A university laboratory studies how long-legged animals such as the harvestman walk. It needs a six-legged walking robot: a small body slung between six long legs, with the knees standing above the hips. Researchers want to choose the lean of each lower leg as well as the place of its foot, and to reach the mechanism while they work.

The robot walks slowly on a flat, dry indoor floor, fed by a tether. It carries only itself. A PC commands it over USB. It must be possible to stop it from the robot and from the operator's desk without losing the data link. Students will repair it, so a whole leg must come off without opening the body.

The maker is a small firm that builds single machines to order. It has milling, turning, sawing, welding, printing and assembly benches, and regular suppliers for sheet work, castings, mouldings, coatings, tubes, gears, bearings, drives and electronics.

| Need | Target or limit |
|---|---|
| Volume | 1 robot a year |
| Leg stretched out, hip to sole | at least 1,150 mm |
| Central body with legs off, length and width | at most 370 mm |
| Whole robot | at most 26 kg, for two people to lift |
| Widest span while walking | at most 1.9 m |
| Clear height under the body while walking | at least 280 mm |
| Stride and foot lift | at least 200 mm and 80 mm |
| Walking speed | at least 100 mm/s |
| Upright load on any one foot, for short periods | 120 N |
| Laboratory supply | 16.8 V, 50 A steady, 90 A peak |
| Draw when walking | about 400 W |

# The design

**What one foot asks of the hip**

Three feet carry the robot while the other three swing, so one foot can see 120 N. I put the foot 370 mm outside the hip's upright axis at mid-stride. The level hip pivot lies 30 mm out from that axis, so a motor on it would have to hold 120 N x 0.34 m = 41 N m. A motor on the knee would need about 25 N m. The bus servo I can buy gives 5.6 N m lasting and 11.3 N m at peak, at 190 g.

Motors on every joint therefore need large gearheads, and the knee's would ride on the thigh. I keep three servos in the base of each leg and work the hip and knee through arms and rods. Only the fourth, which sets the lean of the lower leg, rides at the shank joint. That makes 24 identical servos.

The shank can be driven directly because its tube is offset 31 mm outward. With a 6° lean the foot then lies only 37 mm inside the shank's axis, and 120 N x 0.037 m = 4.4 N m.

**Two rods for the thigh, one for the knee**

One servo for yaw and one for pitch would leave each alone with its load. Instead, a left and a right rod hold the thigh 125 mm from its pivot. Moved alike they raise it, and moved oppositely they swing it, so both servos share either load.

The third rod runs from the base to the link below the knee, so the foot's load pulls on the base through it. At mid-stride the foot turns the leg about the hip with 41 N m and this rod holds back about 32. The hip rods keep 9 N m, about 45 N each on a 100 mm lever. That is under 3 N m at each hip servo.

For the knee, a single pin would work with two bearings. I choose two pairs of crossed 68 mm links on eight. Their turning centre moves as the knee bends, so the rod's lever stays between about 60 and 85 mm over the stride, with 74 mm at the middle. About a pin fixed where the links cross on a straight knee it would reach over 95 mm. The knee answers its servo more evenly. The bearings of the two pairs stand 43 and 63 mm apart against side force on the foot.

**A reducer from a crank and a slot**

A spur pair would give one fixed ratio and add tooth play. I use a 35 mm crank whose roller runs in a slotted arm pivoted 50 mm away. The ratio is 85/35 = 2.4 at mid-stroke and rises toward the ends, with 44° of arm swing each way. I set the knee arm so that walking uses the outer part of its stroke, where the ratio is about 3.0 at mid-stride.

The knee chain at mid-stride is then:

- 25 N m about the knee, over 0.074 m, gives 340 N in the rod.
- 340 N x 0.054 m gives 18 N m on the arm.
- 18 / 3.0 gives 6.0 N m at the servo.

At the 2.4 ratio it would be 7.5 N m.

The roller then presses on the slot with 18 N m / 0.061 m = 300 N. Over 5.7 mm of contact that is about 440 MPa, which would dent 5052 aluminium. The slotted arms are 7075-T6, with slots 0.05 mm wider than the 10 mm roller.

Each rod has a two-pivot joint at the arm and a three-pivot joint at the leg, with all axes of a joint meeting in one point. The rod can follow yaw and pitch without being bent.

**Body and leg base**

Two 3 mm plates of 6061-T6 stand 76 mm apart on six posts, with a leg every 60°. With a foot at its farthest, 771 mm out along the leg's line from the centre, the leg's moment at its mount is 120 N x 0.62 m = 75 N m. The plates take it as a pair of forces of about 950 N.

A 75.8 mm block on each leg slides between the plates along open dowel slots and is held by four M5 screws. The leg's own base is two 3 mm side plates, 36 mm apart. That is also the depth of a servo, so the knee servo fits between them.

**Making six legs once**

One robot a year pays for no tooling, but six legs give batches of 6 to 24 of most pieces. Flat parts are laser-cut, and bearing seats, dowel holes, threads and the rollers' slots are machined afterwards. Blocks are milled, and pins, eyes and sleeves are turned. Most are 5052-H32. Shafts and pins are 7075-T6.

Thigh, middle link and shank are bought carbon tubes, 20 x 18 mm. The 592 mm shank tube weighs 55 g, against 95 g in aluminium. Sockets have 0.2 mm of glue room, and a 4 mm cross pin sets place and angle where direction matters. The shank tube is clamped instead, so that it can be changed. The feet are turned from hard polyurethane.

**Power, leads and stopping**

Twenty-four stalled servos draw 24 x 3.7 = 89 A, inside the supply's 90 A peak. The rail passes a 60 A main fuse and a contactor to a board with a 10 A fuse for each leg. Either stop button, or a pulled data lead, opens the contactor, and the logic stays on. A resistor is then laid across the rail to slow the sinking body.

The desk button is a boxed latching one, which I deliver with 4 m of lead, wired into one tether plug with the USB. Its 0.14 mm² cores, 8 m out and back, have about 1 ohm. At the coil's 0.15 A they take 0.15 V from the 16.8 V, and the coil works from 12 V.

Each leg has one power and one data trunk through its mount block to a small hub board outside the base, where every plug can be reached. The lead of the shank servo is tied along the thigh and loops round the knee.

**Assembly and service**

I close each leg base round its blocks, shafts and knee servo, then fit the hip servos on plates of their own. The bonded thigh, the lower leg, the knee links and the rods follow. The finished leg slides into the closed body. To remove it, take out four screws and unplug two trunks. A hip servo comes off with its plate by four screws, once its arm is off.

**Against the brief**

- Volume: met; nothing needs a mould or die.
- Leg length: met, about 1,290 mm from the upright hip axis to the sole, for at least 1,150.
- Central body: met, about 330 mm over the fuse box and 325 mm wide, for at most 370.
- Mass: not shown yet. I budgeted 21 kg, and the pieces add up to about 23.5 kg of the 26 allowed, without guards. Their mass must be added. To be weighed.
- Span: met, about 1.7 m of the 1.9 allowed, over the shank clamps at the ends of the stride.
- Clear height: met without guards, 328 mm under the knee arms at their lowest; 280 are needed.
- Stride and lift: met, 240 and 100 mm, for 200 and 80.
- Speed: 240 mm in 2 s is 120 mm/s, above the 100 asked; to be tested.
- Knees above the hips: met, by about 210 mm at the least while walking.
- Choice of lean: met by each leg's fourth servo, within its torque. On six evenly loaded feet, 5.6 N m / 38.4 N = 0.146 m, so it holds about 15° inward or 10° outward for long.
- USB command: wired through the tether; to be tested with the controller's software.
- 120 N on a foot: to be tested. The knee servo needs 6.0 N m at mid-stride and about 6.9 with the foot farthest out. That is above its lasting 5.6 and below its peak, so it is a short load only.
- Supply: met at 16.8 V. 400 W is 24 A, inside the 50 A; the draw is to be tested.
- Leg removal, and stopping at the robot and from the desk: met by the layout, with the desk button and its lead delivered. Both stops must be tried before release.
- Reaching the mechanism while working: missed, as it can't yet be done safely. Guards and a stand are still to be worked out.

The weak spots are choices I made. The servos have no brakes, so the body sinks without power. It could trap a hand, and so could a leg under power: whenever someone reaches in or under, a stand must carry the body and a stop button must stay pressed. Direct drive lets the shank resist only 5.6 N m / 0.644 m = 9 N across the foot for long, so the controller must keep the feet from pushing against each other. A shank leaning 18° needs about 6.5 N m for a sixth of the weight, so that stance may be passed through but not held. The model still stands with leg 2 at this lean, which must be made steeper. The shank folds fully only with the leg held out. The cranks hang on the servo horns with no bearing of their own, and the roller's force, up to about 340 N, acts about 19 mm from the servo's face. The servo's maker must confirm that its output bearings carry this, or the cranks need an outer bearing. The mechanism is open, protected only by the bearings' shields. Fingers can be crushed in it, so screwed-on guards must cover the cranks, slotted arms and knee links. They slow access, and must fit within the 2.5 kg and the 48 mm of clear height still free.

For the guards I have to find shapes and fixings that clear the arms, rods and knee links through their whole range. The stand has to bear clear of the sockets and the contactor under the body, and hold it steady with a leg off too. The model below has no guards, stand or desk button yet; all must be made and tried before its release.

design.py (build123d, millimetres) builds the pieces and their assembly, and ends with product, the parts list, where each made piece names the folder of its shop programs. Its other words: bodies: what moves as one, the first standing still; joins: how the copies of a body hold; joints: a tree, each at 0 in the pose drawn; loops: pins that close a linkage; cables: drawn only; order: each copy with the way it comes from, and how far; show: about six seconds of the product at work; yearly: how many are made in a year; spec: the ratings, loads, sizes and flows of such a product; drives: what moves each axis; balances: it walks, flies, swims or balances; tolerances: datums, sizes and fits that matter, by piece. Part 1 of 3:

FILE: design.py
import math
from collections import defaultdict

from build123d import *

#
# Harvestman-type hexapod: six identical leg modules round a small body. In each leg three servos in the base work the hip and
# the crossed-link knee through slot-and-follower reducers, driving arms and rods; a fourth turns the shank directly.
# Leg pieces are drawn in the leg's plane: x outward or along the link, y up, z across, along the pivots.

# ---------------------------------------------------------------- stance
FIRST_LEG, LEGS = -98, 6  # bearing of leg 1; the others follow anticlockwise
FRONT = FIRST_LEG + 30  # the way it walks, where the fuse box is
STANCE = [(5, 77, -98), (-10, 62, -108), (22, 69, -98), (20, 77, -96), (5, 60, -96), (14, 66, -91)]  # hip yaw, thigh and shank from level
# Each range holds with the leg's other drives at rest. The knee is a passive pivot, set by its crank and by the thigh: it goes from straight to 120 degrees bent
# as the thigh rises through its range, and at any one pitch the crank opens it by up to 54 degrees; with the thigh low, the controller stops it at straight.
YAW_RANGE, PITCH_RANGE, CRANK_RANGE, SHANK_RANGE = (-35, 35), (10, 90), (-125, 125), (-150, 0)
HELD_OUT = (0, 35, 0)  # yaw, pitch and knee crank at which the shank has room to fold right in
STEP_L, STEP_H, STEP_REACH, STEP_SHANK = 240, 100, 370, -96  # stride, lift, the foot from the yaw axis at mid-stride, and the shank from level
SERVO_RATED, SERVO_PEAK, SERVO_SPEED = 5.6, 11.3, 270  # N m, degrees a second
# Axis, its torque over one servo's, its speed, and the axis that it shares its servo with. Both hip servos work on yaw and on pitch.
# The hip's ratios change with the pose; the least in the stance and the gait stands for all
AXES = [("hip yaw", 2, 90, "hip pitch"), ("hip pitch", 3, 90, "hip yaw"), ("knee crank", 1, SERVO_SPEED, None), ("shank", 1, SERVO_SPEED, None)]

# ---------------------------------------------------------------- fits and fasteners
SNUG, LIGHT, PRESS, FIRM = 0.006, 0.01, 0.02, 0.025  # interference on the diameter: bearing journals (k5) and seats (M7), press fits, and those with no shoulder; all take retaining compound
SLIDE, RUN, GLUE = 0.01, 0.03, 0.2  # play on the diameter
LEAD = 0.4  # lead-in chamfer of bores and shaft ends
END_PLAY, PLATE_PLAY = 0.1, 0.3  # between machined faces, and where a rolled plate or a laser-cut edge is in the chain
FLOAT = 0.2  # end play of a shaft in a pair of bearings, so that no screw loads their balls
PITCH = {3: 0.5, 4: 0.7, 5: 0.8}
TAP_DRILL = {3: 2.5, 4: 3.3, 5: 4.2}
CLEAR = {3: 3.4, 4: 4.5, 5: 5.5}
THREAD_DEPTH = {3: 8.5, 4: 9.5, 5: 11.5}
DRILL_DEPTH = {3: 10.5, 4: 12, 5: 14}
DRILL_POINT = 140
SUNK_HEAD_D, SUNK_HEAD_H = 6.72, 1.86  # ISO 10642 M3
WASHER_D, WASHER_T = 15, 1  # ISO 7093 M5
CLIP_GROOVE_D, CLIP_D, CLIP_T = 6, 12, 0.7  # DIN 6799 6
DOWEL_D, DOWEL_L, DOWEL_DEPTH = 4, 12, 9
SET_SCREW_L, SET_GROOVE_D, SET_GROOVE_W = 6, 11, 5  # ISO 4026 M4, and the groove that takes its burr
SMALL, MEDIUM, LARGE = (6, 13, 8.2), (8, 16, 10.6), (12, 21, 14.9)  # F686ZZ, F688ZZ, F6801ZZ: bore, outside, over the inner ring
BEARING_W, FLANGE = 5, 1.1
NEEDLE_BORE, NEEDLE_D, NEEDLE_W = 4, 8, 8  # HK0408
BUSH_BORE, BUSH_D, BUSH_L, BUSH_FLANGE_D, BUSH_FLANGE = 6, 8, 4, 12, 1
SMALL_SEAT, MEDIUM_SEAT, LARGE_SEAT = (size[1] - LIGHT for size in (SMALL, MEDIUM, LARGE))
BUSH_SEAT, NEEDLE_SEAT, PIN_SEAT = BUSH_D - PRESS, NEEDLE_D - FIRM, DOWEL_D - FIRM

# ---------------------------------------------------------------- servo: the output axis is z, the front face z = 0
SERVO_HEAD, SERVO_TAIL, SERVO_W, SERVO_T, SERVO_R = 19, 49, 38, 36, 5
SERVO_HOLES = [(x, y) for x in (14, -22) for y in (14, -14)]  # M3 in both faces
SERVO_THREAD = 8
SERVO_SHAFT_D, SERVO_SHAFT_L = 12, 10
HORN_D, HORN_H, HORN_GAP, HORN_PCD, HORN_PILOT_D, HORN_PILOT_H, HORN_CLEAR_D = 28, 7, 0.5, 22, 13, 3, 30
SOCKET_X, PLUG_W, PLUG_T, PLUG_IN, PLUG_OUT = -37, 12, 5, 5, 3  # a bus socket in each long side
HALF = SERVO_T / 2  # the base plates and the servo cheeks stand a servo's depth apart

# ---------------------------------------------------------------- body
BODY_R, BODY_NOTCH_R, BODY_ARM_W, BODY_T = 162.5, 126, 48, 3
BODY_LOW, BODY_HIGH = 453, 529  # inner faces of the two plates
BODY_MID, BODY_GAP = (BODY_LOW + BODY_HIGH) / 2, BODY_HIGH - BODY_LOW
BODY_WINDOW_R, BODY_WINDOW_D = 96, 44  # lightening holes of the top plate
POST_R, POST_D = 112, 10
DOWEL_SLOT_W, DRIVER_D = DOWEL_D + 0.2, 8
BOX_X, BOX_W, BOX_T, BOX_BEND_R = 178, 88, 1.5, 1.5
BOX_EAVE, BOX_SLOPE = 538, 39
BOX_FLOOR_X, BOX_ROOF_X, BOX_SIDE_X, BOX_SIDE_INSET = 100, 72, 144, 8
BOX_WINDOW, BOX_COLUMNS, BOX_ROWS = (16, 26), (-23, 0, 23), (455, 497)
BOX_SLOT, BOX_SLOTS = (44, 12), (18, 44, 70)  # up the slope
BOX_FLOOR_HOLES, BOX_ROOF_HOLES = [(112, y) for y in (-24, 24)], [(80, y) for y in (-14, 14)]
BOX_FLOOR_STANDOFF, BOX_ROOF_STANDOFF, BOX_STANDOFF, BOARD_STANDOFF, STANDOFF_STUD = 35, 60, 20, 10, 4
BOX_LOW, BOX_HIGH = BODY_LOW - BODY_T - BOX_FLOOR_STANDOFF, BODY_HIGH + BODY_T + BOX_ROOF_STANDOFF  # inside
BOX_MID = sum(BOX_ROWS) / 2

# ---------------------------------------------------------------- electrics: x forward on the body; boards from their centres
SUPPLY_VOLTS, SUPPLY_AMPS, SERVO_STALL = 16.8, 50, 3.7
BOARD_T, BOARD_HOLE_D, BOARD_CORNER = 1.6, 3.2, 3
CONTROLLER, CONTROLLER_HOLES = (84, 104), [(x, y) for x in (-37, 37) for y in (-47, 47)]
CONTROLLER_DATA = [(36, -24, 90), (36, 24, 90), (0, 46, 0), (-36, 30, 90), (-36, -24, 90), (0, -46, 0)]  # x, y, angle; one for each leg
CONTROLLER_SUPPLY, CONTROLLER_COIL, CONTROLLER_STOP, CONTROLLER_TETHER = (-20, -46, 0), (20, -46, 0), (20, 46, 0), (-36, 4, 90)
FUSE_BOARD, FUSE_BOARD_HOLES = (76, 100), [(x, y) for x in (-33, 33) for y in (-45, 45)]
FUSES = [(x, y - BOX_MID, 90) for x in BOX_COLUMNS for y in BOX_ROWS]
FUSE_OUTLETS = [(-11.5, -8, -90), (11.5, -8, -90), (11.5, 6, -90), (11.5, 20, -90), (-11.5, 20, -90), (-11.5, 6, 90)]  # on the back, one for each leg
FUSE_INLETS = [(-14, -40, 0), (14, -40, 0)]  # on the back: plus and minus
HUB_AT, HUB_BOARD, HUB_HOLES = (210, BODY_MID), (34, 72), [(x, y) for x in (-13, 13) for y in (-31, 31)]  # outside the right base plate, where fingers reach every plug
HUB_POWER, HUB_DATA, HUB_SOCKETS = (0, 27.5, 0), (0, -27.5, 180), [(0, y, 0) for y in (5.5, -5.5, -16.5, 16.5)]  # the trunks, and servos 1 to 4
# length, width and height with the plug in: JST VH, JST XH, AMASS XT30, M5 terminal with its lug and screw, mini blade fuse in its holder; as blocks
CONNECTORS = {"Servo connector": (15.8, 8.5, 16.5), "Data connector": (9.9, 5.8, 9.8), "Logic connector": (7.4, 5.8, 9.8), "Tether connector": (17.4, 5.8, 9.8),
              "Power connector": (10.2, 5.2, 17), "Inlet terminal": (10, 10, 12), "Leg fuse": (16, 6.8, 17.5)}
# holes for the heavy pins: diameter, pitch along and across, count along and across
PINS = {"Servo connector": (1.7, 3.96, 0, 4, 1), "Power connector": (1.8, 5, 0, 2, 1), "Inlet terminal": (1.85, 4.435, 4.435, 3, 3), "Leg fuse": (1.8, 9.92, 3.4, 2, 2)}
# Under the bottom plate. Each unit: its place and angle, its length, width and height, and its two screws from its middle
SUPPLY_AT, SUPPLY_SOCKET, SUPPLY_EARS, SUPPLY_POLES = (-88, -31, 0), (64, 47, 21), 10, 11  # 120 A two-pole genderless housing
FUSE_BLOCK_AT, FUSE_BLOCK, FUSE_BLOCK_EARS = (-4, -34, 0), (48, 28, 22), 20
CONTACTOR_AT, CONTACTOR, CONTACTOR_EARS, CONTACTOR_STUDS, CONTACTOR_STUD = (72, -43, 90), (34, 40, 30), 26, 12, (8, 10)
RESISTOR_AT, RESISTOR, RESISTOR_EARS, RESISTOR_TAG = (72, 26, 90), (28, 16, 14), 13, (3, 6)
EAR_W, EAR_T = 10, 4
TETHER_AT, TETHER_THREAD, TETHER_FLANGE, TETHER_NUT, TETHER_TAIL = (-88, 34), (16, 10), (20, 3), (19, 3), 13  # M12 A socket, rear mount
TETHER_MATE, TETHER_CORE = (12, 9), 8.4
GROMMET_AT, GROMMET_HOLE, GROMMET_BORE, GROMMET_LIPS, GROMMET_LIP_T = (-22, -70), 12, 8, (13.5, 16), 2
STOP_D, STOP_COLLAR, STOP_HEAD, STOP_RISE, STOP_TRAVEL, STOP_DEEP = 16, (20, 5), (30, 12), 23, 4, 24
LEAD_D, DATA_D, POWER_D, MAIN_D = 4, 3, 5, 7
TIE_W, TIE_T, THIGH_TIES, MIDDLE_TIE = 3.6, 1, (84, 172), 70

# ---------------------------------------------------------------- leg base
YAW_X, HIP_Y, HIP_OFFSET = 297, 555, 30
BASE_T, BASE_OUT, BASE_NOSE, BASE_LOW, BASE_HEEL, BASE_HAUNCH = 3, 325, 333, 356, 273, 34
BASE_WINDOW = (198, BODY_MID, 56, 46)  # centre, length, height
MOUNT_L, MOUNT_WINDOW = 26, (46, 28)
MOUNT_H, MOUNT_LEAD, BASE_LEAD_R = BODY_GAP - 0.2, 1.5, 5  # a leg slides between the body plates with their posts tight
MOUNT_X = BODY_R - MOUNT_L / 2
MOUNT_BOLT_X, MOUNT_BOLT_Z, MOUNT_SCREW_X, MOUNT_SCREW_Y = -7.5, 10.5, 7.5, 30.5
YAW_BLOCK_L, YAW_BLOCK_H, YAW_FLANGE_T, YAW_WAIST = 44, 62, 12, 26
YAW_BLOCK_Y = BODY_HIGH - YAW_BLOCK_H / 2
YAW_SCREWS = [(x, y * (YAW_BLOCK_H - YAW_FLANGE_T) / 2) for x in (-16, 16) for y in (-1, 1)]
YAW_DOWELS, YAW_DOWEL_DEPTH = [(s * 9, s * (YAW_BLOCK_H - YAW_FLANGE_T) / 2) for s in (1, -1)], DOWEL_L - 2 * BASE_T
YAW_COLLAR_D, YAW_COLLAR_H = 14.5, 2
SERVO_PLATE_L, HEAD_ROOM_D = 52, 6.5  # each hip servo comes off with its plate, by four screws from outside

# ---------------------------------------------------------------- slot-and-follower reducers: 2.4 to 1 at mid-stroke and more toward the ends, arm swing 44 degrees each way
CRANK_R, CRANK_SPAN, CRANK_T, CRANK_HUB_R, CRANK_TIP_R, CRANK_GAP = 35, 50, 8, 16, 6, 1
ROLLER_D, ROLLER_W, ROLLER_COLLAR, STUD_D, STUD_L, STUD_THREAD = 10, 6, 0.7, 5, 11, 5  # cam follower CFS5
NUT_FLATS, NUT_H = 8, 2.5  # ISO 4035 M5
SLOT_W, SLOT_FROM, SLOT_TO, SLOT_WALL = ROLLER_D + 0.05, 34, CRANK_SPAN + CRANK_R + 1, 5.5  # the slot's inner end stops the crank just past its dead points
HIP_ARM_AT, HIP_ARM_L, HIP_ARM_BELL, HIP_ARM_T = (245, YAW_BLOCK_Y), 140, 81, 10  # bell: from the slot round to the lever, which stays in its own leg's sixth of the circle
HIP_ARM_HUB_R, HIP_ARM_TIP_R, HIP_ARM_NECK_R, HIP_ARM_WINDOWS, HIP_ARM_WINDOW_W = 16, 12, 8, [(24, 62), (81, 119)], 13
KNEE_ARM_AT, KNEE_ARM_L, KNEE_ARM_BELL, KNEE_ARM_T, KNEE_ARM_SLOT = (316, 425), 55, 105, 6, -105  # the stance lies near the end of the stroke, where the ratio is high
KNEE_ARM_HUB_R, KNEE_ARM_TIP_R, KNEE_ARM_WINDOW, SQUARE = 13, 11, (23, 35), 9
HIP_SERVO_AT = (HIP_ARM_AT[0] + CRANK_SPAN, HIP_ARM_AT[1])
REDUCER_Z = HORN_H + CRANK_T + CRANK_GAP  # from a servo's face to its arm
HIP_SERVO_Z = HALF + 2 * BASE_T + SERVO_T
HIP_ARM_Z, KNEE_ARM_Z = HIP_SERVO_Z + REDUCER_Z, HALF + REDUCER_Z
HIP_SHAFT_D, HIP_SHAFT_COLLAR_D = 14, 17

# ---------------------------------------------------------------- rods
ROD_D, ROD_BORE, HIP_ROD_L, KNEE_ROD_L = 12, 10, 140, 405  # lengths from pin to pin
EYE_R, EYE_CONE, EYE_NECK_D, EYE_NECK_X = 7.5, 30, 7.5, 13
EYE_W = EYE_NECK_D  # narrower than the needle bearing, whose steel cup takes the side thrust
EYE_SHOULDER_X, EYE_SPIGOT_L = 36, 20  # bonded into the tube
SWIVEL_X, SWIVEL_COLLAR_D, SWIVEL_WEB, SLEEVE_D, SLEEVE_END = 17, 11, 10, 15, 50
ROD_PLUG_CUP, ROD_PLUG_SPIGOT, ROD_PLUG_ROOM = 4, 8, (9, 3)  # the tube's stop in the sleeve, which keeps the glue from the swivel
SLEEVE_TUBE_X = SWIVEL_X + SWIVEL_WEB + 2 * BUSH_FLANGE + ROD_PLUG_CUP
FORK_W, FORK_D, FORK_FLATS = NEEDLE_W + 0.2, 18, 16
YOKE_TIP, YOKE_FLOOR, YOKE_L, YOKE_END = 7, 10, 17, 2
ARM_TRUNNION, LUG_TRUNNION, TRUNNION_NECK_D, TRUNNION_SHOULDER_D = (32, 24), (23, 20), 10, 8  # lengths of body and window
ROD_Z = HIP_ARM_Z - FLANGE - YOKE_L

# ---------------------------------------------------------------- hip and thigh
TUBE_D, TUBE_BORE, SOCKET_DEPTH, SOCKET_W = 20, 18, 40, 26
TUBE_HOLE_D, TUBE_END_GAP, ROOT_PIN_X, KNEE_PIN_X = DOWEL_D + 0.05, 0.2, 36, -28  # a cross pin places and clocks each bonded fitting
PIN_COLLAR_D, PIN_COLLAR_H = 17, 2  # a pivot pin stops on its socket's side
HIP_HUB_R, HIP_HUB_H, HIP_EAR_R, HIP_EAR_T, HIP_HALF, HIP_SLOT_X = 12, 16, 15, 6, 23, 13
HIP_HUB_Y = BODY_HIGH + FLANGE + YAW_COLLAR_H - HIP_Y  # underside, from the pitch axis
ROOT_MOUTH = 56
BRACKET_X, BRACKET_L, BRACKET_H, BRACKET_WEB = 125, 22, 30, 3
BRACKET_HALF = ROD_Z - YOKE_L - FLANGE
THIGH_MOUTH = 206

# ---------------------------------------------------------------- knee: the socket is drawn from its mouth, with the tube toward +x
KNEE_H, KNEE_BODY_L, KNEE_EAR_R, KNEE_EAR_T, KNEE_HOLLOW_R, KNEE_HOLLOW_OFF = 36, 44, 11, 5, 20, 26
KNEE_BACK, KNEE_FRONT = (-76, 14), (-52, -15)  # pins on the outside and the inside of the bend
KNEE_PIN_D, LINK_L, LINK_R, LINK_T, LINK_WAIST, LINK_NECK_R, LINK_NECK_X = 14, 68, 14.5, 4, 14, 12, 20
INNER_Z, OUTER_Z = 19, 29  # the two planes of crossed links, wide apart for the foot's side force
INNER_TIE, OUTER_TIE, TIE_R, SPACER_D = (24, 0), (14, -24), 7, 8  # a spacer makes one link of each pair of plates
LUG_EYE, LUG_R, LUG_EDGE = (-8, -40), 10, 5  # the knee rod pushes on the middle link itself, some 75 from the point about which the knee turns
LUG_SCREWS = [(-8, 14), (-32, -14), (-8, -14)]

# ---------------------------------------------------------------- middle link, drawn from the knee socket's mouth, and shank, from its axis
MIDDLE_TUBE, END_BLOCK_H = 100, 36
END_BLOCK_X = MIDDLE_TUBE + SOCKET_DEPTH / 2
END_BLOCK_SCREWS = [(x, y) for x in (-13, 13) for y in (-13, 13)]
ANKLE_AT, ANKLE_ANGLE = (204, -62), -45
CHEEK_T, CHEEK_EDGE = 3, 7
COVER_T, COVER_BEND_R, COVER_END, COVER_SCREW_Z = 1.5, 1.5, -6, 12
OFFSET_T, OFFSET_HUB_R, OFFSET_Z = 4, 17, HALF + HORN_H
IDLER_FOOT_D, IDLER_FOOT_H = HORN_CLEAR_D - PLATE_PLAY, 4  # in the cheek's hole
SHANK_OFFSET, CLAMP_X, CLAMP_L, CLAMP_BACK, CLAMP_GAP = 31, 45, 36, 18, 0.6
CLAMP_SIDE_SCREWS = [(x, -12) for x in (-12, 12)]
CAP_H, CAP_W, CAP_SEAT, CAP_SINK_D = 14, 44, 9, 6
CAP_SCREWS = [(x, z) for x in (-5.5, 5.5) for z in (-16, 16)]
SHANK_PLUG_FLANGE, SHANK_PLUG_BORE = (22, 2), 13
FOOT_SLEEVE_X, FOOT_X, FOOT_R = 579, 644, 17  # top of the sleeve, centre of the dome
FOOT_SLEEVE_TOP_D, FOOT_SLEEVE_CONE, FOOT_SKIRT = 24, 44, 3
FOOT_SPIGOT_D, FOOT_SPIGOT_L, FOOT_SLEEVE_BORE = 26, 10, 16
FOOT_SLEEVE_L = FOOT_X - FOOT_SKIRT - FOOT_SLEEVE_X

LOW = (Align.CENTER, Align.CENTER, Align.MIN)
HIGH = (Align.CENTER, Align.CENTER, Align.MAX)


# ================================================================ drawing aids
def polar(r, angle, origin=(0, 0)):
    return origin[0] + r * math.cos(math.radians(angle)), origin[1] + r * math.sin(math.radians(angle))


def heading(a, b):
    return math.degrees(math.atan2(b[1] - a[1], b[0] - a[0]))


def turned(point, angle, origin=(0, 0)):
    return polar(point[1], angle + 90, polar(point[0], angle, origin))


def around(*circles):
    """The outline of a band laid anticlockwise round circles (x, y, r); a negative r makes a hollow corner."""
    runs = []
    for a, b in zip(circles, circles[1:] + circles[:1]):
        out = heading(a, b) - math.degrees(math.acos((a[2] - b[2]) / math.dist(a[:2], b[:2])))
        runs.append((polar(a[2], out, a), polar(b[2], out, b), out))
    with BuildSketch(mode=Mode.PRIVATE) as outline:
        with BuildLine():
            for circle, before, after in zip(circles, runs[-1:] + runs, runs):
                sweep = (after[2] - before[2]) % 360 - 360 * (circle[2] < 0)
                ThreePointArc(before[1], polar(circle[2], before[2] + sweep / 2, circle), after[0])
                Line(after[0], after[1])
        make_face()
    return outline.sketch


def rounded(*corners):
    """The outline through corners (x, y, radius), listed anticlockwise."""
    circles = []
    for a, b, c in zip(corners[-1:] + corners, corners, corners[1:] + corners[:1]):
        turn = (heading(b, c) - heading(a, b) + 180) % 360 - 180
        r = math.copysign(b[2], turn)
        circles.append((*polar(r / math.cos(math.radians(turn / 2)), heading(a, b) + 90 + turn / 2, b), r))
    return around(*circles)


def spun(*points, axis=Axis.Z):
    """Revolves the profile (radius, length) about z, or about x."""
    with BuildSketch(Plane.XZ if axis == Axis.Z else Plane.XY, mode=Mode.PRIVATE) as profile:
        Polygon(*(p if axis == Axis.Z else p[::-1] for p in points), align=None)
    revolve(profile.sketch, axis)


def stepped(*steps):
    """The profile of a shaft from steps (diameter, from, to), with a chamfer on each end and on each shoulder."""
    points = [(0, steps[0][1])]
    for k, (d, start, end) in enumerate(steps):
        rise = (d - (steps[k - 1][0] if k else 0)) / 2
        fall = (d - (steps[k + 1][0] if k + 1 < len(steps) else 0)) / 2
        a, b = (min(LEAD, h / 3, (end - start) / 3) for h in (rise, fall))
        points += [(d / 2 - a, start), (d / 2, start + a)] if rise > 0 else [(d / 2, start)]
        points += [(d / 2, end - b), (d / 2 - b, end)] if fall > 0 else [(d / 2, end)]
    return [*points, (0, steps[-1][2])]


def both_ends(*steps):
    """Steps (diameter, up to) from the middle of a symmetric shaft outward, as steps from end to end."""
    half = [(d, a[1], z) for a, (d, z) in zip(steps, steps[1:])]
    return [*((d, -b, -a) for d, a, b in half[::-1]), (steps[0][0], -steps[0][1], steps[0][1]), *half]


def facing(at, out):
    """A place on a face, with z pointing out of the metal."""
    return Plane(at, z_dir=out).location


def on_sides(points, half):
    return [facing((x, y, s * half), (0, 0, s)) for s in (1, -1) for x, y in points]


def holes(points, d):
    with Locations(*points):
        Hole(d / 2)


def bore(places, d, depth):
    """Bores with a lead-in."""
    with Locations(*places):
        CounterSinkHole(d / 2, d / 2 + LEAD, depth, 90)


def seats(points, d, low, high):
    """Bores through along z, with a lead-in on both sides."""
    bore([facing((x, y, z), (0, 0, s)) for x, y in points for z, s in ((high, 1), (low, -1))], d, high - low - 2 * LEAD)


def tapped(places, d):
    """Blind threads, each in its deeper core hole."""
    r = TAP_DRILL[d] / 2
    with Locations(*places):
        Hole(d / 2, THREAD_DEPTH[d])
        Hole(r, DRILL_DEPTH[d])
        with Locations((0, 0, -DRILL_DEPTH[d])):
            Cone(0, r, r / math.tan(math.radians(DRILL_POINT / 2)), align=HIGH, mode=Mode.SUBTRACT)


def slots(spans, angle, width):
    """Slots through a plate, each from one radius to another along a line from the origin."""
    with BuildSketch(mode=Mode.PRIVATE) as cuts:
        for a, b in spans:
            with Locations(polar((a + b) / 2, angle)):
                SlotCenterToCenter(b - a, width, rotation=angle)
    extrude(cuts.sketch, amount=20, both=True, mode=Mode.SUBTRACT)


def servo_holes(at, angle):
    return [turned(p, angle, at) for p in SERVO_HOLES]


KNEE_SERVO_AT = polar(CRANK_SPAN, KNEE_ARM_SLOT, KNEE_ARM_AT)
HORN_HOLES = [polar(HORN_PCD / 2, 45 + 90 * k) for k in range(4)]


# ================================================================ body
LEG_BEARINGS = [FIRST_LEG + 360 / LEGS * k for k in range(LEGS)]
MOUNT_BOLTS = [turned((MOUNT_X + MOUNT_BOLT_X, s * MOUNT_BOLT_Z), a) for a in LEG_BEARINGS for s in (1, -1)]
POSTS = [polar(POST_R, a + 30) for a in LEG_BEARINGS]


def body_outline():
    root = (BODY_NOTCH_R - BODY_ARM_W / 4) / math.cos(math.radians(30))
    arm = [(root, -BODY_ARM_W / 2), (BODY_R, -BODY_ARM_W / 2), (BODY_R, BODY_ARM_W / 2), (root, BODY_ARM_W / 2)]
    return rounded(*((*turned(p, a), 4) for a in LEG_BEARINGS for p in arm))


def on_body(points, origin=(0, 0)):
    return [turned((origin[0] + x, origin[1] + y), FRONT) for x, y in points]


def ear_screws(spot, ears):
    return on_body([turned((0, s * ears), spot[2]) for s in (1, -1)], spot)


SUPPLY_SCREWS = ear_screws(SUPPLY_AT, SUPPLY_EARS)
UNIT_SCREWS = ear_screws(FUSE_BLOCK_AT, FUSE_BLOCK_EARS) + ear_screws(CONTACTOR_AT, CONTACTOR_EARS) + ear_screws(RESISTOR_AT, RESISTOR_EARS)
TOP_TAPS, BOTTOM_TAPS = on_body(BOX_ROOF_HOLES), on_body(BOX_FLOOR_HOLES + CONTROLLER_HOLES) + SUPPLY_SCREWS + UNIT_SCREWS


def dowel_slots():
    """Open to the edge: with its four screws out, a leg slides from between the plates."""
    for bearing in LEG_BEARINGS:
        slots([(MOUNT_X + MOUNT_BOLT_X, BODY_R + DOWEL_D)], bearing, DOWEL_SLOT_W)


def make_top_plate():
    with BuildPart() as plate:
        extrude(body_outline(), BODY_T)
        holes([polar(BODY_WINDOW_R, a) for a in LEG_BEARINGS], BODY_WINDOW_D)
        holes([(0, 0)], STOP_D + 0.2)
        holes(on_body(CONTROLLER_HOLES), DRIVER_D)  # over the screws of the controller board
        holes(TOP_TAPS, 3)  # M3
        holes(MOUNT_BOLTS + POSTS, CLEAR[5])
        dowel_slots()
    return plate.part


def make_bottom_plate():
    with BuildPart() as plate:
        extrude(body_outline(), BODY_T)
        holes(on_body([TETHER_AT]), TETHER_THREAD[0] + 0.2)
        holes(on_body([GROMMET_AT]), GROMMET_HOLE)
        holes(BOTTOM_TAPS, 3)  # M3
        holes(MOUNT_BOLTS + POSTS, CLEAR[5])
        dowel_slots()
    return plate.part


POST_STEPS = both_ends((POST_D, BODY_GAP / 2))


def shaft(steps, thread):
    """A turned shaft along z, tapped at both ends."""
    with BuildPart() as part:
        spun(*stepped(*steps))
        tapped([facing((0, 0, steps[-1][2]), (0, 0, 1)), facing((0, 0, steps[0][1]), (0, 0, -1))], thread)
    return part.part


def make_body_post():
    return shaft(POST_STEPS, 5)


# ================================================================ leg base
MOUNT_SCREWS = [(MOUNT_SCREW_X, s * MOUNT_SCREW_Y) for s in (1, -1)]
MOUNT_DOWELS = [(0, s * MOUNT_SCREW_Y) for s in (1, -1)]  # they carry the leg's moment into the block, and set the two plates to each other
BASE_SCREWS, BASE_DOWELS = ([(MOUNT_X + x, BODY_MID + y) for x, y in points] for points in (MOUNT_SCREWS, MOUNT_DOWELS))
SERVO_PLATE_SCREWS, SERVO_PLATE_DOWELS = ([(YAW_X + x, YAW_BLOCK_Y + y) for x, y in points] for points in (YAW_SCREWS, YAW_DOWELS))
BASE_DOWEL_D = DOWEL_D + 0.1
HUB_TAPS = [turned(p, 0, HUB_AT) for p in HUB_HOLES]


def make_base_plate():
    inner, low, high = BODY_R - MOUNT_L, BODY_LOW + PLATE_PLAY, BODY_HIGH - PLATE_PLAY
    with BuildPart() as plate:
        extrude(rounded((inner, low, BASE_LEAD_R), (BASE_HEEL - BASE_HAUNCH, low, 15), (BASE_HEEL, low - BASE_HAUNCH, 15), (BASE_HEEL, BASE_LOW, 7),
                        (BASE_OUT, BASE_LOW, 7), (BASE_NOSE, KNEE_ARM_AT[1], 40), (BASE_OUT, high, 4), (inner, high, BASE_LEAD_R)), BASE_T)
        with BuildSketch():
            with Locations(BASE_WINDOW[:2]):
                RectangleRounded(*BASE_WINDOW[2:], 8)
        extrude(amount=BASE_T, mode=Mode.SUBTRACT)
        holes(BASE_SCREWS + SERVO_PLATE_SCREWS, CLEAR[4])
        holes(BASE_DOWELS + SERVO_PLATE_DOWELS, BASE_DOWEL_D)
        holes(servo_holes(HIP_SERVO_AT, 180), HEAD_ROOM_D)  # round the heads of the hip servo's screws
        holes(servo_holes(KNEE_SERVO_AT, 0), CLEAR[3])
        holes(HUB_TAPS, 3)  # M3; they stay empty on the left side, which takes the same piece
        holes([KNEE_SERVO_AT], HORN_CLEAR_D)
        seats([HIP_ARM_AT], HIP_SHAFT_D, 0, BASE_T)
        seats([KNEE_ARM_AT], LARGE_SEAT, 0, BASE_T)
    return plate.part


SERVO_PLATE_HOLES = [(x - YAW_X, y - YAW_BLOCK_Y) for x, y in servo_holes(HIP_SERVO_AT, 180)]


def make_servo_plate():
    with BuildPart() as plate:
        with BuildSketch():
            RectangleRounded(SERVO_PLATE_L, YAW_BLOCK_H - 2 * PLATE_PLAY, 4)
        extrude(amount=BASE_T)
        holes(YAW_SCREWS, CLEAR[4])
        holes(YAW_DOWELS, BASE_DOWEL_D)
        holes(SERVO_PLATE_HOLES, CLEAR[3])
    return plate.part


def make_mount_block():
    with BuildPart() as block:
        Box(MOUNT_L, MOUNT_H, SERVO_T)
        chamfer(block.edges().group_by(Axis.X)[0], MOUNT_LEAD)
        with BuildSketch(Plane.YZ):
            RectangleRounded(*MOUNT_WINDOW, 5.5)  # cable way
        extrude(amount=MOUNT_L, both=True, mode=Mode.SUBTRACT)
        for s in (1, -1):
            tapped([facing((MOUNT_BOLT_X, s * MOUNT_H / 2, z), (0, s, 0)) for z in (MOUNT_BOLT_Z, -MOUNT_BOLT_Z)], 5)
            bore([facing((MOUNT_BOLT_X, s * MOUNT_H / 2, 0), (0, s, 0))], PIN_SEAT, DOWEL_DEPTH + 2)
        tapped(on_sides(MOUNT_SCREWS, HALF), 4)
        bore(on_sides(MOUNT_DOWELS, HALF), PIN_SEAT, DOWEL_DEPTH + 2)
    return block.part


YAW_ROOM = YAW_BLOCK_H - 2 * YAW_FLANGE_T


def yaw_block_outline():
    with BuildSketch(mode=Mode.PRIVATE) as outline:
        Rectangle(YAW_BLOCK_L, YAW_BLOCK_H)
        with GridLocations(YAW_WAIST + YAW_BLOCK_L, 0, 2, 1):
            RectangleRounded(YAW_BLOCK_L, YAW_ROOM, 6.5, mode=Mode.SUBTRACT)
    return outline.sketch


def make_yaw_block():
    with BuildPart() as block:
        extrude(yaw_block_outline(), HALF, both=True)
        with Locations(*((0, 0, s * (YAW_WAIST + HALF) / 2) for s in (1, -1))):
            Box(YAW_BLOCK_L, YAW_ROOM, HALF, mode=Mode.SUBTRACT)  # lightened between the flanges
        bore([facing((0, s * YAW_BLOCK_H / 2, 0), (0, s, 0)) for s in (1, -1)], LARGE_SEAT, YAW_BLOCK_H - 2 * LEAD)
        tapped(on_sides(YAW_SCREWS, HALF), 4)
        bore(on_sides(YAW_DOWELS, HALF), PIN_SEAT, YAW_DOWEL_DEPTH + 1)
    return block.part


YAW_JOURNAL_L = YAW_BLOCK_H + 2 * FLANGE + FLOAT  # the washer seats on its end
YAW_SHAFT_STEPS = [(LARGE[0] - 2 * SLIDE, -YAW_JOURNAL_L, 0), (YAW_COLLAR_D, 0, YAW_COLLAR_H), (LARGE[0] + PRESS, YAW_COLLAR_H, YAW_COLLAR_H + HIP_HUB_H - 0.3)]
HIP_SHAFT_END = HIP_ARM_Z + HIP_ARM_T + FLANGE + PLATE_PLAY
HIP_SHAFT_STEPS = both_ends((HIP_SHAFT_COLLAR_D, HALF - END_PLAY), (HIP_SHAFT_D - RUN, HIP_ARM_Z - FLANGE), (LARGE[0] - SLIDE, HIP_SHAFT_END))
KNEE_SHAFT_END = KNEE_ARM_Z + KNEE_ARM_T - PLATE_PLAY
KNEE_SHAFT_STEPS = both_ends((YAW_COLLAR_D, HALF + BASE_T + FLANGE - BEARING_W - PLATE_PLAY / 2), (LARGE[0] - SLIDE, KNEE_SHAFT_END))


def make_yaw_shaft():
    return shaft(YAW_SHAFT_STEPS, 5)


def make_hip_arm_shaft():
    return shaft(HIP_SHAFT_STEPS, 5)


def make_knee_arm_shaft():
    with BuildPart() as part:
        add(shaft(KNEE_SHAFT_STEPS, 5))
        for s in (1, -1):
            with BuildSketch(Plane.XY.offset(s * KNEE_ARM_Z)):
                Circle(LARGE[0])
                Rectangle(SQUARE - RUN, SQUARE - RUN, mode=Mode.SUBTRACT)  # the square ties both arms together
            extrude(amount=s * KNEE_ARM_T, mode=Mode.SUBTRACT)
    return part.part


def make_crank():
    with BuildPart() as crank:
        extrude(around((0, 0, CRANK_HUB_R), (CRANK_R, 0, CRANK_TIP_R)), CRANK_T)
        bore([facing((0, 0, 0), (0, 0, -1))], HORN_PILOT_D, CRANK_T)
        with Locations(*((x, y, CRANK_T) for x, y in HORN_HOLES)):
            CounterSinkHole(CLEAR[3] / 2, SUNK_HEAD_D / 2, CRANK_T, 90)
        seats([(CRANK_R, 0)], STUD_D, 0, CRANK_T)
    return crank.part


def bell_crank(length, bell, hub_r, tip_r):
    """A driving arm's outline: the slotted limb along x, the lever at the bell angle."""
    slot_r = ROLLER_D / 2 + SLOT_WALL
    hollow = polar((tip_r + HIP_ARM_NECK_R) / math.sin(math.radians(bell / 2)), bell / 2)
    return around((0, 0, hub_r), (SLOT_TO, 0, slot_r), (*hollow, -HIP_ARM_NECK_R), (*polar(length, bell), tip_r))


HIP_ARM_TIP, KNEE_ARM_TIP = polar(HIP_ARM_L, HIP_ARM_BELL), polar(KNEE_ARM_L, KNEE_ARM_BELL)


def make_hip_arm():
    with BuildPart() as arm:
        extrude(bell_crank(HIP_ARM_L, HIP_ARM_BELL, HIP_ARM_HUB_R, HIP_ARM_TIP_R), HIP_ARM_T)
        slots([(SLOT_FROM, SLOT_TO)], 0, SLOT_W)
        slots(HIP_ARM_WINDOWS, HIP_ARM_BELL, HIP_ARM_WINDOW_W)
        seats([(0, 0)], LARGE_SEAT, 0, HIP_ARM_T)
        seats([HIP_ARM_TIP], MEDIUM_SEAT, 0, HIP_ARM_T)
    return arm.part


def make_knee_arm():
    with BuildPart() as arm:
        extrude(bell_crank(KNEE_ARM_L, KNEE_ARM_BELL, KNEE_ARM_HUB_R, KNEE_ARM_TIP_R), KNEE_ARM_T)
        slots([(SLOT_FROM, SLOT_TO)], 0, SLOT_W)
        slots([KNEE_ARM_WINDOW], KNEE_ARM_BELL, HIP_ARM_WINDOW_W)
        Box(SQUARE, SQUARE, KNEE_ARM_T, align=LOW, mode=Mode.SUBTRACT)
        seats([KNEE_ARM_TIP], SMALL_SEAT, 0, KNEE_ARM_T)
    return arm.part


# ================================================================ rods and their joints: each is drawn from the point where its axes meet
EYE_TANGENT = polar(EYE_R, 90 - EYE_CONE)
EYE_NECK = [(EYE_TANGENT[0] + (EYE_TANGENT[1] - EYE_NECK_D / 2) / math.tan(math.radians(EYE_CONE)), EYE_NECK_D / 2), (EYE_NECK_X, EYE_NECK_D / 2)]


def eye(shank):
    """A ball-headed eye along x, with its pin along z; shank: the profile (radius, x) behind the neck."""
    with BuildPart() as part:
        with BuildSketch():
            with BuildLine():
                ThreePointArc((-EYE_R, 0), (0, EYE_R), EYE_TANGENT)
                Polyline(EYE_TANGENT, *EYE_NECK, *(p[::-1] for p in shank), (-EYE_R, 0))
            make_face()
        revolve(axis=Axis.X)
        with Locations((0, 0, EYE_W), (0, 0, -EYE_W)):
            Box(2 * EYE_NECK_X - 2, 3 * EYE_R, EYE_W, mode=Mode.SUBTRACT)
        seats([(0, 0)], NEEDLE_SEAT, -EYE_W / 2, EYE_W / 2)
    return part.part


def eye_shank(collar_d, shoulder, d, end):
    r, collar = d / 2, collar_d / 2
    return [(collar, EYE_NECK_X + collar - EYE_NECK_D / 2), (collar, shoulder), (r, shoulder), (r, end - LEAD), (r - LEAD, end), (0, end)]


SWIVEL_END = SWIVEL_X + SWIVEL_WEB + 2 * BUSH_FLANGE + END_PLAY
ROD_EYE_SHANK = eye_shank(ROD_D, EYE_SHOULDER_X, ROD_BORE - GLUE, EYE_SHOULDER_X + EYE_SPIGOT_L)
SWIVEL_EYE_SHANK = eye_shank(SWIVEL_COLLAR_D, SWIVEL_X, BUSH_BORE - RUN, SWIVEL_END)


def make_rod_eye():
    return eye(ROD_EYE_SHANK)


def make_swivel_eye():
    with BuildPart() as part:
        add(eye(SWIVEL_EYE_SHANK))
        tapped([facing((SWIVEL_END, 0, 0), (1, 0, 0))], 4)
    return part.part


SLEEVE_L = SLEEVE_END - SWIVEL_X - BUSH_FLANGE


def make_swivel_sleeve():
    with BuildPart() as sleeve:
        spun(*stepped((SLEEVE_D, 0, SLEEVE_L)))
        bore([facing((0, 0, SLEEVE_L), (0, 0, 1))], ROD_D + GLUE, SLEEVE_L - SWIVEL_WEB)
        seats([(0, 0)], BUSH_SEAT, 0, SWIVEL_WEB)
    return sleeve.part


ROD_PLUG_STEPS = [(ROD_D, -ROD_PLUG_CUP, 0), (ROD_BORE - GLUE, 0, ROD_PLUG_SPIGOT)]


def make_rod_plug():
    with BuildPart() as plug:
        spun(*stepped(*ROD_PLUG_STEPS))
        with Locations(facing((0, 0, -ROD_PLUG_CUP), (0, 0, -1))):
            Hole(ROD_PLUG_ROOM[0] / 2, ROD_PLUG_ROOM[1])  # over the swivel's screw
    return plug.part


def tube(d, inside, length, pins=()):
    """Along z; pins: where it is drilled across, each with the direction of its hole."""
    with BuildPart() as part:
        with BuildSketch():
            Circle(d / 2)
            Circle(inside / 2, mode=Mode.SUBTRACT)
        extrude(amount=length)
        for z, across in pins:
            with Locations(facing((0, 0, z), across)):
                Hole(TUBE_HOLE_D / 2)
    return part.part


HIP_TUBE_L, KNEE_TUBE_L = (length - EYE_SHOULDER_X - SLEEVE_TUBE_X for length in (HIP_ROD_L, KNEE_ROD_L))


def make_hip_rod_tube():
    return tube(ROD_D, ROD_BORE, HIP_TUBE_L)


def cross_pin_seat(length, z):
    """The flats of a yoke or trunnion, and the reamed hole of the eye's pin along y."""
    with Locations((0, FORK_FLATS, z), (0, -FORK_FLATS, z)):
        Box(FORK_D, FORK_FLATS, length, mode=Mode.SUBTRACT)
    bore([facing((0, s * FORK_FLATS / 2, 0), (0, s, 0)) for s in (1, -1)], PIN_SEAT, FORK_FLATS / 2)


YOKE_CLIP_Z = YOKE_L + HIP_ARM_T + 2 * FLANGE + PLATE_PLAY
YOKE_GROOVE_W = CLIP_T + 0.1
YOKE_STEPS = [(FORK_D, -YOKE_TIP, YOKE_L - 1), (MEDIUM[0] + 2, YOKE_L - 1, YOKE_L), (MEDIUM[0] - SLIDE, YOKE_L, YOKE_CLIP_Z + YOKE_GROOVE_W + YOKE_END)]


def make_yoke():
    with BuildPart() as yoke:
        spun(*stepped(*YOKE_STEPS))
        with BuildSketch(Plane.XY.offset(YOKE_CLIP_Z)):
            Circle(MEDIUM[0])
            Circle(CLIP_GROOVE_D / 2, mode=Mode.SUBTRACT)
        extrude(amount=YOKE_GROOVE_W, mode=Mode.SUBTRACT)
        with Locations((0, 0, YOKE_FLOOR)):
            Box(2 * FORK_D, FORK_W, 2 * YOKE_L, align=HIGH, mode=Mode.SUBTRACT)
        cross_pin_seat(4 * YOKE_L, 0)
    return yoke.part


ARM_SEAT_Z, LUG_SEAT_Z = KNEE_ARM_Z + KNEE_ARM_T + FLANGE - BEARING_W, SOCKET_W / 2 - FLANGE  # inner faces of the bearings
ARM_TRUNNION_STEPS = both_ends((FORK_D, ARM_TRUNNION[0] / 2), (TRUNNION_NECK_D, ARM_SEAT_Z - 1), (TRUNNION_SHOULDER_D, ARM_SEAT_Z), (SMALL[0] - SLIDE, ARM_SEAT_Z + BEARING_W - 0.1))
LUG_TRUNNION_STEPS = both_ends((FORK_D, LUG_TRUNNION[0] / 2), (TRUNNION_SHOULDER_D, LUG_SEAT_Z - END_PLAY), (SMALL[0] + SNUG, LUG_SEAT_Z + BEARING_W))


def trunnion_window(length):
    with BuildSketch(Plane.YZ, mode=Mode.PRIVATE) as window:
        SlotOverall(length, FORK_W, rotation=90)
    return window.sketch


def make_arm_trunnion():
    with BuildPart() as trunnion:
        add(shaft(ARM_TRUNNION_STEPS, 4))
        extrude(trunnion_window(ARM_TRUNNION[1]), FORK_D, both=True, mode=Mode.SUBTRACT)
        cross_pin_seat(2 * ARM_TRUNNION[0], 0)
    return trunnion.part


def make_lug_trunnion():
    with BuildPart() as trunnion:
        spun(*stepped(*LUG_TRUNNION_STEPS))
        extrude(trunnion_window(LUG_TRUNNION[1]), FORK_D, both=True, mode=Mode.SUBTRACT)
        cross_pin_seat(2 * LUG_TRUNNION[0], 0)
    return trunnion.part


# ================================================================ hip and thigh
def hip_link_outline():
    top = HIP_HUB_Y + HIP_HUB_H
    return around((2 - HIP_HUB_R, HIP_HUB_Y + 2, 2), (HIP_SLOT_X, HIP_HUB_Y + 8, 8), (HIP_OFFSET, 0, HIP_EAR_R), (HIP_HUB_R - 4, top + 6.5, -6.5), (2 - HIP_HUB_R, top - 2, 2))


def hip_fork():
    with BuildSketch(Plane.XZ, mode=Mode.PRIVATE) as fork:
        with Locations((HIP_SLOT_X, 0)):
            RectangleRounded(HIP_OFFSET + HIP_EAR_R - HIP_SLOT_X + 6, 2 * (HIP_HALF - HIP_EAR_T), 5.5, align=(Align.MIN, Align.CENTER))
    return fork.sketch


def make_hip_link():
    with BuildPart() as link:
        extrude(hip_link_outline(), HIP_HALF, both=True)
        extrude(hip_fork(), HIP_OFFSET, both=True, mode=Mode.SUBTRACT)
        bore([facing((0, HIP_HUB_Y, 0), (0, -1, 0))], LARGE[0], HIP_HUB_H)
        seats([(HIP_OFFSET, 0)], LARGE_SEAT, -HIP_HALF, HIP_HALF)
    return link.part


PIN_COLLAR = (PIN_COLLAR_D, SOCKET_W / 2, SOCKET_W / 2 + PIN_COLLAR_H)
PITCH_PIN_END = HIP_HALF + FLANGE + FLOAT / 2  # the washers seat on its ends
PITCH_PIN_STEPS = [(LARGE[0] - SLIDE, -PITCH_PIN_END, PIN_COLLAR[1]), PIN_COLLAR, (LARGE[0] - SLIDE, PIN_COLLAR[2], PITCH_PIN_END)]


def make_pitch_pin():
    with BuildPart() as pin:
        add(shaft(PITCH_PIN_STEPS, 5))
        with BuildSketch():
            Circle(LARGE[0])
            Circle(SET_GROOVE_D / 2, mode=Mode.SUBTRACT)
        extrude(amount=SET_GROOVE_W / 2, both=True, mode=Mode.SUBTRACT)
    return pin.part


def make_root_socket():
    r = SOCKET_W / 2
    with BuildPart() as socket:
        extrude(around((0, 0, r), (ROOT_MOUTH - 1, 1 - r, 1), (ROOT_MOUTH - 1, r - 1, 1)), r, both=True)
        bore([facing((ROOT_MOUTH, 0, 0), (1, 0, 0))], TUBE_D + GLUE, SOCKET_DEPTH + TUBE_END_GAP)
        seats([(0, 0)], LARGE[0], -r, r)
        seats([(ROOT_PIN_X, 0)], PIN_SEAT, -r, r)
        with Locations(facing((0, -r, 0), (0, -1, 0))):
            Hole(2, r)  # M4
    return socket.part


BRACKET_WINDOW = (BRACKET_H - 2 * BRACKET_WEB, BRACKET_HALF - HIP_ARM_T - TUBE_D / 2 - BRACKET_WEB)
BRACKET_WINDOW_Z = BRACKET_HALF - HIP_ARM_T - BRACKET_WINDOW[1] / 2


def make_rod_bracket():
    with BuildPart() as bracket:
        with BuildSketch(Plane.YZ):
            RectangleRounded(BRACKET_H, 2 * BRACKET_HALF, 4)
            with GridLocations(0, 2 * BRACKET_WINDOW_Z, 1, 2):
                RectangleRounded(*BRACKET_WINDOW, 2.8, mode=Mode.SUBTRACT)  # for the inner bearing and the clip
        extrude(amount=BRACKET_L / 2, both=True)
        bore([facing((s * BRACKET_L / 2, 0, 0), (s, 0, 0)) for s in (1, -1)], TUBE_D + GLUE, BRACKET_L - 2 * LEAD)
        bore(on_sides([(0, 0)], BRACKET_HALF), MEDIUM_SEAT, HIP_ARM_T)
        bore([facing((0, BRACKET_H / 2, 0), (0, 1, 0))], PIN_SEAT, BRACKET_H)
    return bracket.part


# ================================================================ knee
def knee_socket_outline():
    r = KNEE_H / 2
    hollow = polar(KNEE_HOLLOW_OFF, heading(KNEE_BACK, KNEE_FRONT) - 90, [(a + b) / 2 for a, b in zip(KNEE_BACK, KNEE_FRONT)])  # room for the inner link's spacer
    return around((-2, r - 2, 2), (-KNEE_BODY_L, r + 20, -20), (*KNEE_BACK, KNEE_EAR_R), (*hollow, -KNEE_HOLLOW_R), (*KNEE_FRONT, KNEE_EAR_R), (10 - KNEE_BODY_L, -r - 8, -8), (-2, 2 - r, 2))


def make_knee_socket():
    with BuildPart() as socket:
        extrude(knee_socket_outline(), SOCKET_W / 2, both=True)
        with Locations((-2 * KNEE_BODY_L, 0, 0)):
            Box(2 * KNEE_BODY_L, 2 * KNEE_H, SOCKET_W - 2 * KNEE_EAR_T, mode=Mode.SUBTRACT)
        bore([facing((0, 0, 0), (1, 0, 0))], TUBE_D + GLUE, SOCKET_DEPTH + TUBE_END_GAP)
        seats([KNEE_BACK, KNEE_FRONT], KNEE_PIN_D, -SOCKET_W / 2, SOCKET_W / 2)
        seats([(KNEE_PIN_X, 0)], PIN_SEAT, -SOCKET_W / 2, SOCKET_W / 2)
        tapped(on_sides(LUG_SCREWS, SOCKET_W / 2), 3)  # for the rod lugs; they stay empty on the thigh, which takes the same piece
    return socket.part


def knee_pin_steps(face):
    """It slides through both ears up to its collar, and is held by retaining compound."""
    shoulder, end = face - BEARING_W, face - END_PLAY
    return [(LARGE[0] - SLIDE, -end, -shoulder), (KNEE_PIN_D - RUN, -shoulder, PIN_COLLAR[1]), PIN_COLLAR, (KNEE_PIN_D - RUN, PIN_COLLAR[2], shoulder), (LARGE[0] - SLIDE, shoulder, end)]


INNER_FACE, OUTER_FACE = (z + LINK_T + FLANGE for z in (INNER_Z, OUTER_Z))  # outer faces of the bearings
SHORT_PIN_STEPS, LONG_PIN_STEPS = knee_pin_steps(INNER_FACE), knee_pin_steps(OUTER_FACE)
INNER_SPACER_STEPS, OUTER_SPACER_STEPS = (both_ends((SPACER_D, z)) for z in (INNER_Z, OUTER_Z))
LINK_EYES = [(0, 0), (LINK_L, 0)]


def make_short_knee_pin():
    return shaft(SHORT_PIN_STEPS, 5)


def make_long_knee_pin():
    return shaft(LONG_PIN_STEPS, 5)


def make_inner_link_spacer():
    return shaft(INNER_SPACER_STEPS, 4)


def make_outer_link_spacer():
    return shaft(OUTER_SPACER_STEPS, 4)


def make_inner_link():
    """Its waist passes the long pins."""
    necks = [[(x, s * (LINK_WAIST / 2 + LINK_NECK_R), -LINK_NECK_R) for x in (LINK_NECK_X, LINK_L - LINK_NECK_X)[::-s]] for s in (-1, 1)]
    with BuildPart() as link:
        extrude(around((0, 0, LINK_R), *necks[0], (LINK_L, 0, LINK_R), *necks[1]), LINK_T)
        seats(LINK_EYES, LARGE_SEAT, 0, LINK_T)
        holes([INNER_TIE], CLEAR[4])
    return link.part


def make_outer_link():
    with BuildPart() as link:
        extrude(around((0, 0, LINK_R), (*OUTER_TIE, TIE_R), (LINK_L, 0, LINK_R)), LINK_T)
        seats(LINK_EYES, LARGE_SEAT, 0, LINK_T)
        holes([OUTER_TIE], CLEAR[4])
    return link.part

def make_rod_lug():
    with BuildPart() as lug:
        extrude(around(*((*p, LUG_EDGE) for p in LUG_SCREWS[:2]), (*LUG_EYE, LUG_R)), LINK_T)
        seats([LUG_EYE], SMALL_SEAT, 0, LINK_T)
        holes(LUG_SCREWS, CLEAR[3])
    return lug.part


# ================================================================ middle link
COVER_Y = END_BLOCK_H / 2
COVER_OFF = SERVO_HOLES[0][1] + CHEEK_EDGE  # from the servo's centre line to the cheek's upper edge
COVER_TIP = turned((COVER_END, COVER_OFF), ANKLE_ANGLE, ANKLE_AT)
COVER_CORNER = (COVER_TIP[0] - (COVER_Y - COVER_TIP[1]) / math.tan(math.radians(-ANKLE_ANGLE)), COVER_Y)
COVER_PATH = [(MIDDLE_TUBE, COVER_Y), COVER_CORNER, COVER_TIP]
CHEEK_SCREWS = [(END_BLOCK_X + x, y) for x, y in END_BLOCK_SCREWS]


def make_end_block():
    with BuildPart() as block:
        Box(SOCKET_DEPTH, END_BLOCK_H, SERVO_T)
        bore([facing((s * SOCKET_DEPTH / 2, 0, 0), (s, 0, 0)) for s in (1, -1)], TUBE_D + GLUE, SOCKET_DEPTH - 2 * LEAD)
        seats([(0, 0)], PIN_SEAT, -HALF, HALF)
        tapped(on_sides(END_BLOCK_SCREWS, HALF), 3)
        tapped([facing((0, COVER_Y, s * COVER_SCREW_Z), (0, 1, 0)) for s in (1, -1)], 3)
    return block.part


def make_servo_cheek():
    reach = SERVO_HOLES[0][0] + CHEEK_EDGE
    nose = [(*turned((reach, s * COVER_OFF), ANKLE_ANGLE, ANKLE_AT), CHEEK_EDGE) for s in (-1, 1)]
    throat = (COVER_CORNER[0] - 2 * COVER_OFF / math.sin(math.radians(-ANKLE_ANGLE)) + END_BLOCK_H / math.tan(math.radians(-ANKLE_ANGLE)), -COVER_Y, 10)
    with BuildPart() as cheek:
        extrude(rounded((MIDDLE_TUBE, COVER_Y, 2), (MIDDLE_TUBE, -COVER_Y, 2), throat, *nose, (*COVER_CORNER, 6)), CHEEK_T)
        holes(CHEEK_SCREWS + servo_holes(ANKLE_AT, ANKLE_ANGLE), CLEAR[3])
        holes([ANKLE_AT], HORN_CLEAR_D)
    return cheek.part


COVER_W = SERVO_T + 2 * CHEEK_T


def strip(points, thickness, radius):
    """The section of a bent strip. Its inside face runs clockwise through the points."""
    ways = [heading(a, b) for a, b in zip(points, points[1:])]
    turns = [(a, (b - a + 180) % 360 - 180) for a, b in zip(ways[:1] + ways, ways + ways[-1:])]
    outer = [polar(thickness / math.cos(math.radians(t / 2)), a + 90 + t / 2, p) for p, (a, t) in zip(points, turns)]
    with BuildSketch(mode=Mode.PRIVATE) as section:
        with BuildLine():
            FilletPolyline(*points, radius=radius)
            FilletPolyline(*outer, radius=radius + thickness)
            Line(points[0], outer[0])
            Line(points[-1], outer[-1])
        make_face()
    return section.sketch


def make_servo_cover():
    with BuildPart() as cover:
        extrude(strip(COVER_PATH, COVER_T, COVER_BEND_R), COVER_W / 2, both=True)
        with Locations(*(facing((END_BLOCK_X, COVER_Y + COVER_T, s * COVER_SCREW_Z), (0, 1, 0)) for s in (1, -1))):
            Hole(CLEAR[3] / 2, COVER_T)
    return cover.part


IDLER_FACE = HORN_H + OFFSET_T + FLANGE
IDLER_SHOULDER, IDLER_END = IDLER_FACE - BEARING_W - PLATE_PLAY, IDLER_FACE + PLATE_PLAY  # the horn locates the shank; this bearing floats on its stud
IDLER_STEPS = [(IDLER_FOOT_D, 0, IDLER_FOOT_H), (YAW_COLLAR_D, IDLER_FOOT_H, IDLER_SHOULDER), (LARGE[0] - SLIDE, IDLER_SHOULDER, IDLER_END)]
IDLER_BORE = 4.1


def make_idler_stud():
    with BuildPart() as stud:
        spun(*stepped(*IDLER_STEPS))
        holes([(0, 0)], IDLER_BORE)
    return stud.part


# ================================================================ shank
OFFSET_SCREWS = [(CLAMP_X + x, SHANK_OFFSET + y) for x, y in CLAMP_SIDE_SCREWS]


def offset_outline():
    top, bottom, out = CLAMP_X - CLAMP_L / 2, CLAMP_X + CLAMP_L / 2, SHANK_OFFSET + CAP_H
    return around((0, 0, OFFSET_HUB_R), (bottom - 8, SHANK_OFFSET - CLAMP_BACK, 8), (bottom - 4, out - 4, 4), (top + 2, out - 6, 6))


def make_offset_bracket():
    with BuildPart() as bracket:
        extrude(offset_outline(), OFFSET_T)
        holes(HORN_HOLES, CLEAR[3])
        holes(OFFSET_SCREWS, CLEAR[4])
        seats([(0, 0)], HORN_PILOT_D, 0, OFFSET_T)
    return bracket.part


def make_idler_bracket():
    with BuildPart() as bracket:
        extrude(offset_outline(), OFFSET_T)
        holes(OFFSET_SCREWS, CLEAR[4])
        seats([(0, 0)], LARGE_SEAT, 0, OFFSET_T)
    return bracket.part


def make_shank_clamp():
    with BuildPart() as clamp:
        with Locations((0, -(CLAMP_BACK + CLAMP_GAP / 2) / 2, 0)):
            Box(CLAMP_L, CLAMP_BACK - CLAMP_GAP / 2, 2 * OFFSET_Z)
        Cylinder(TUBE_D / 2, CLAMP_L, rotation=(0, 90, 0), mode=Mode.SUBTRACT)
        tapped(on_sides(CLAMP_SIDE_SCREWS, OFFSET_Z), 4)
        tapped([facing((x, -CLAMP_GAP / 2, z), (0, 1, 0)) for x, z in CAP_SCREWS], 3)
    return clamp.part


def make_shank_cap():
    with BuildPart() as cap:
        with Locations((0, (CAP_H + CLAMP_GAP / 2) / 2, 0)):
            Box(CLAMP_L, CAP_H - CLAMP_GAP / 2, CAP_W)
        Cylinder(TUBE_D / 2, CLAMP_L, rotation=(0, 90, 0), mode=Mode.SUBTRACT)
        with Locations(*(facing((x, CAP_H, z), (0, 1, 0)) for x, z in CAP_SCREWS)):
            CounterBoreHole(CLEAR[3] / 2, CAP_SINK_D / 2, CAP_H - CAP_SEAT, CAP_H)
    return cap.part


SHANK_PLUG_STEPS = [(SHANK_PLUG_FLANGE[0], -SHANK_PLUG_FLANGE[1], 0), (TUBE_BORE - GLUE, 0, CLAMP_L)]


def make_shank_plug():
    with BuildPart() as plug:
        spun(*stepped(*SHANK_PLUG_STEPS))
        holes([(0, 0)], SHANK_PLUG_BORE)
    return plug.part


FOOT_SLEEVE_PROFILE = [(0, 0), (FOOT_SLEEVE_TOP_D / 2 - LEAD, 0), (FOOT_SLEEVE_TOP_D / 2, LEAD), (FOOT_R, FOOT_SLEEVE_CONE),
                       (FOOT_R, FOOT_SLEEVE_L - LEAD), (FOOT_R - LEAD, FOOT_SLEEVE_L), (0, FOOT_SLEEVE_L)]
FOOT_SEAT_L = FOOT_SPIGOT_L + 0.5


def make_foot_sleeve():
    with BuildPart() as sleeve:
        spun(*FOOT_SLEEVE_PROFILE)
        bore([facing((0, 0, 0), (0, 0, -1))], TUBE_D + GLUE, SOCKET_DEPTH)
        bore([facing((0, 0, FOOT_SLEEVE_L), (0, 0, 1))], FOOT_SPIGOT_D + GLUE, FOOT_SEAT_L)
        holes([(0, 0)], FOOT_SLEEVE_BORE)
    return sleeve.part
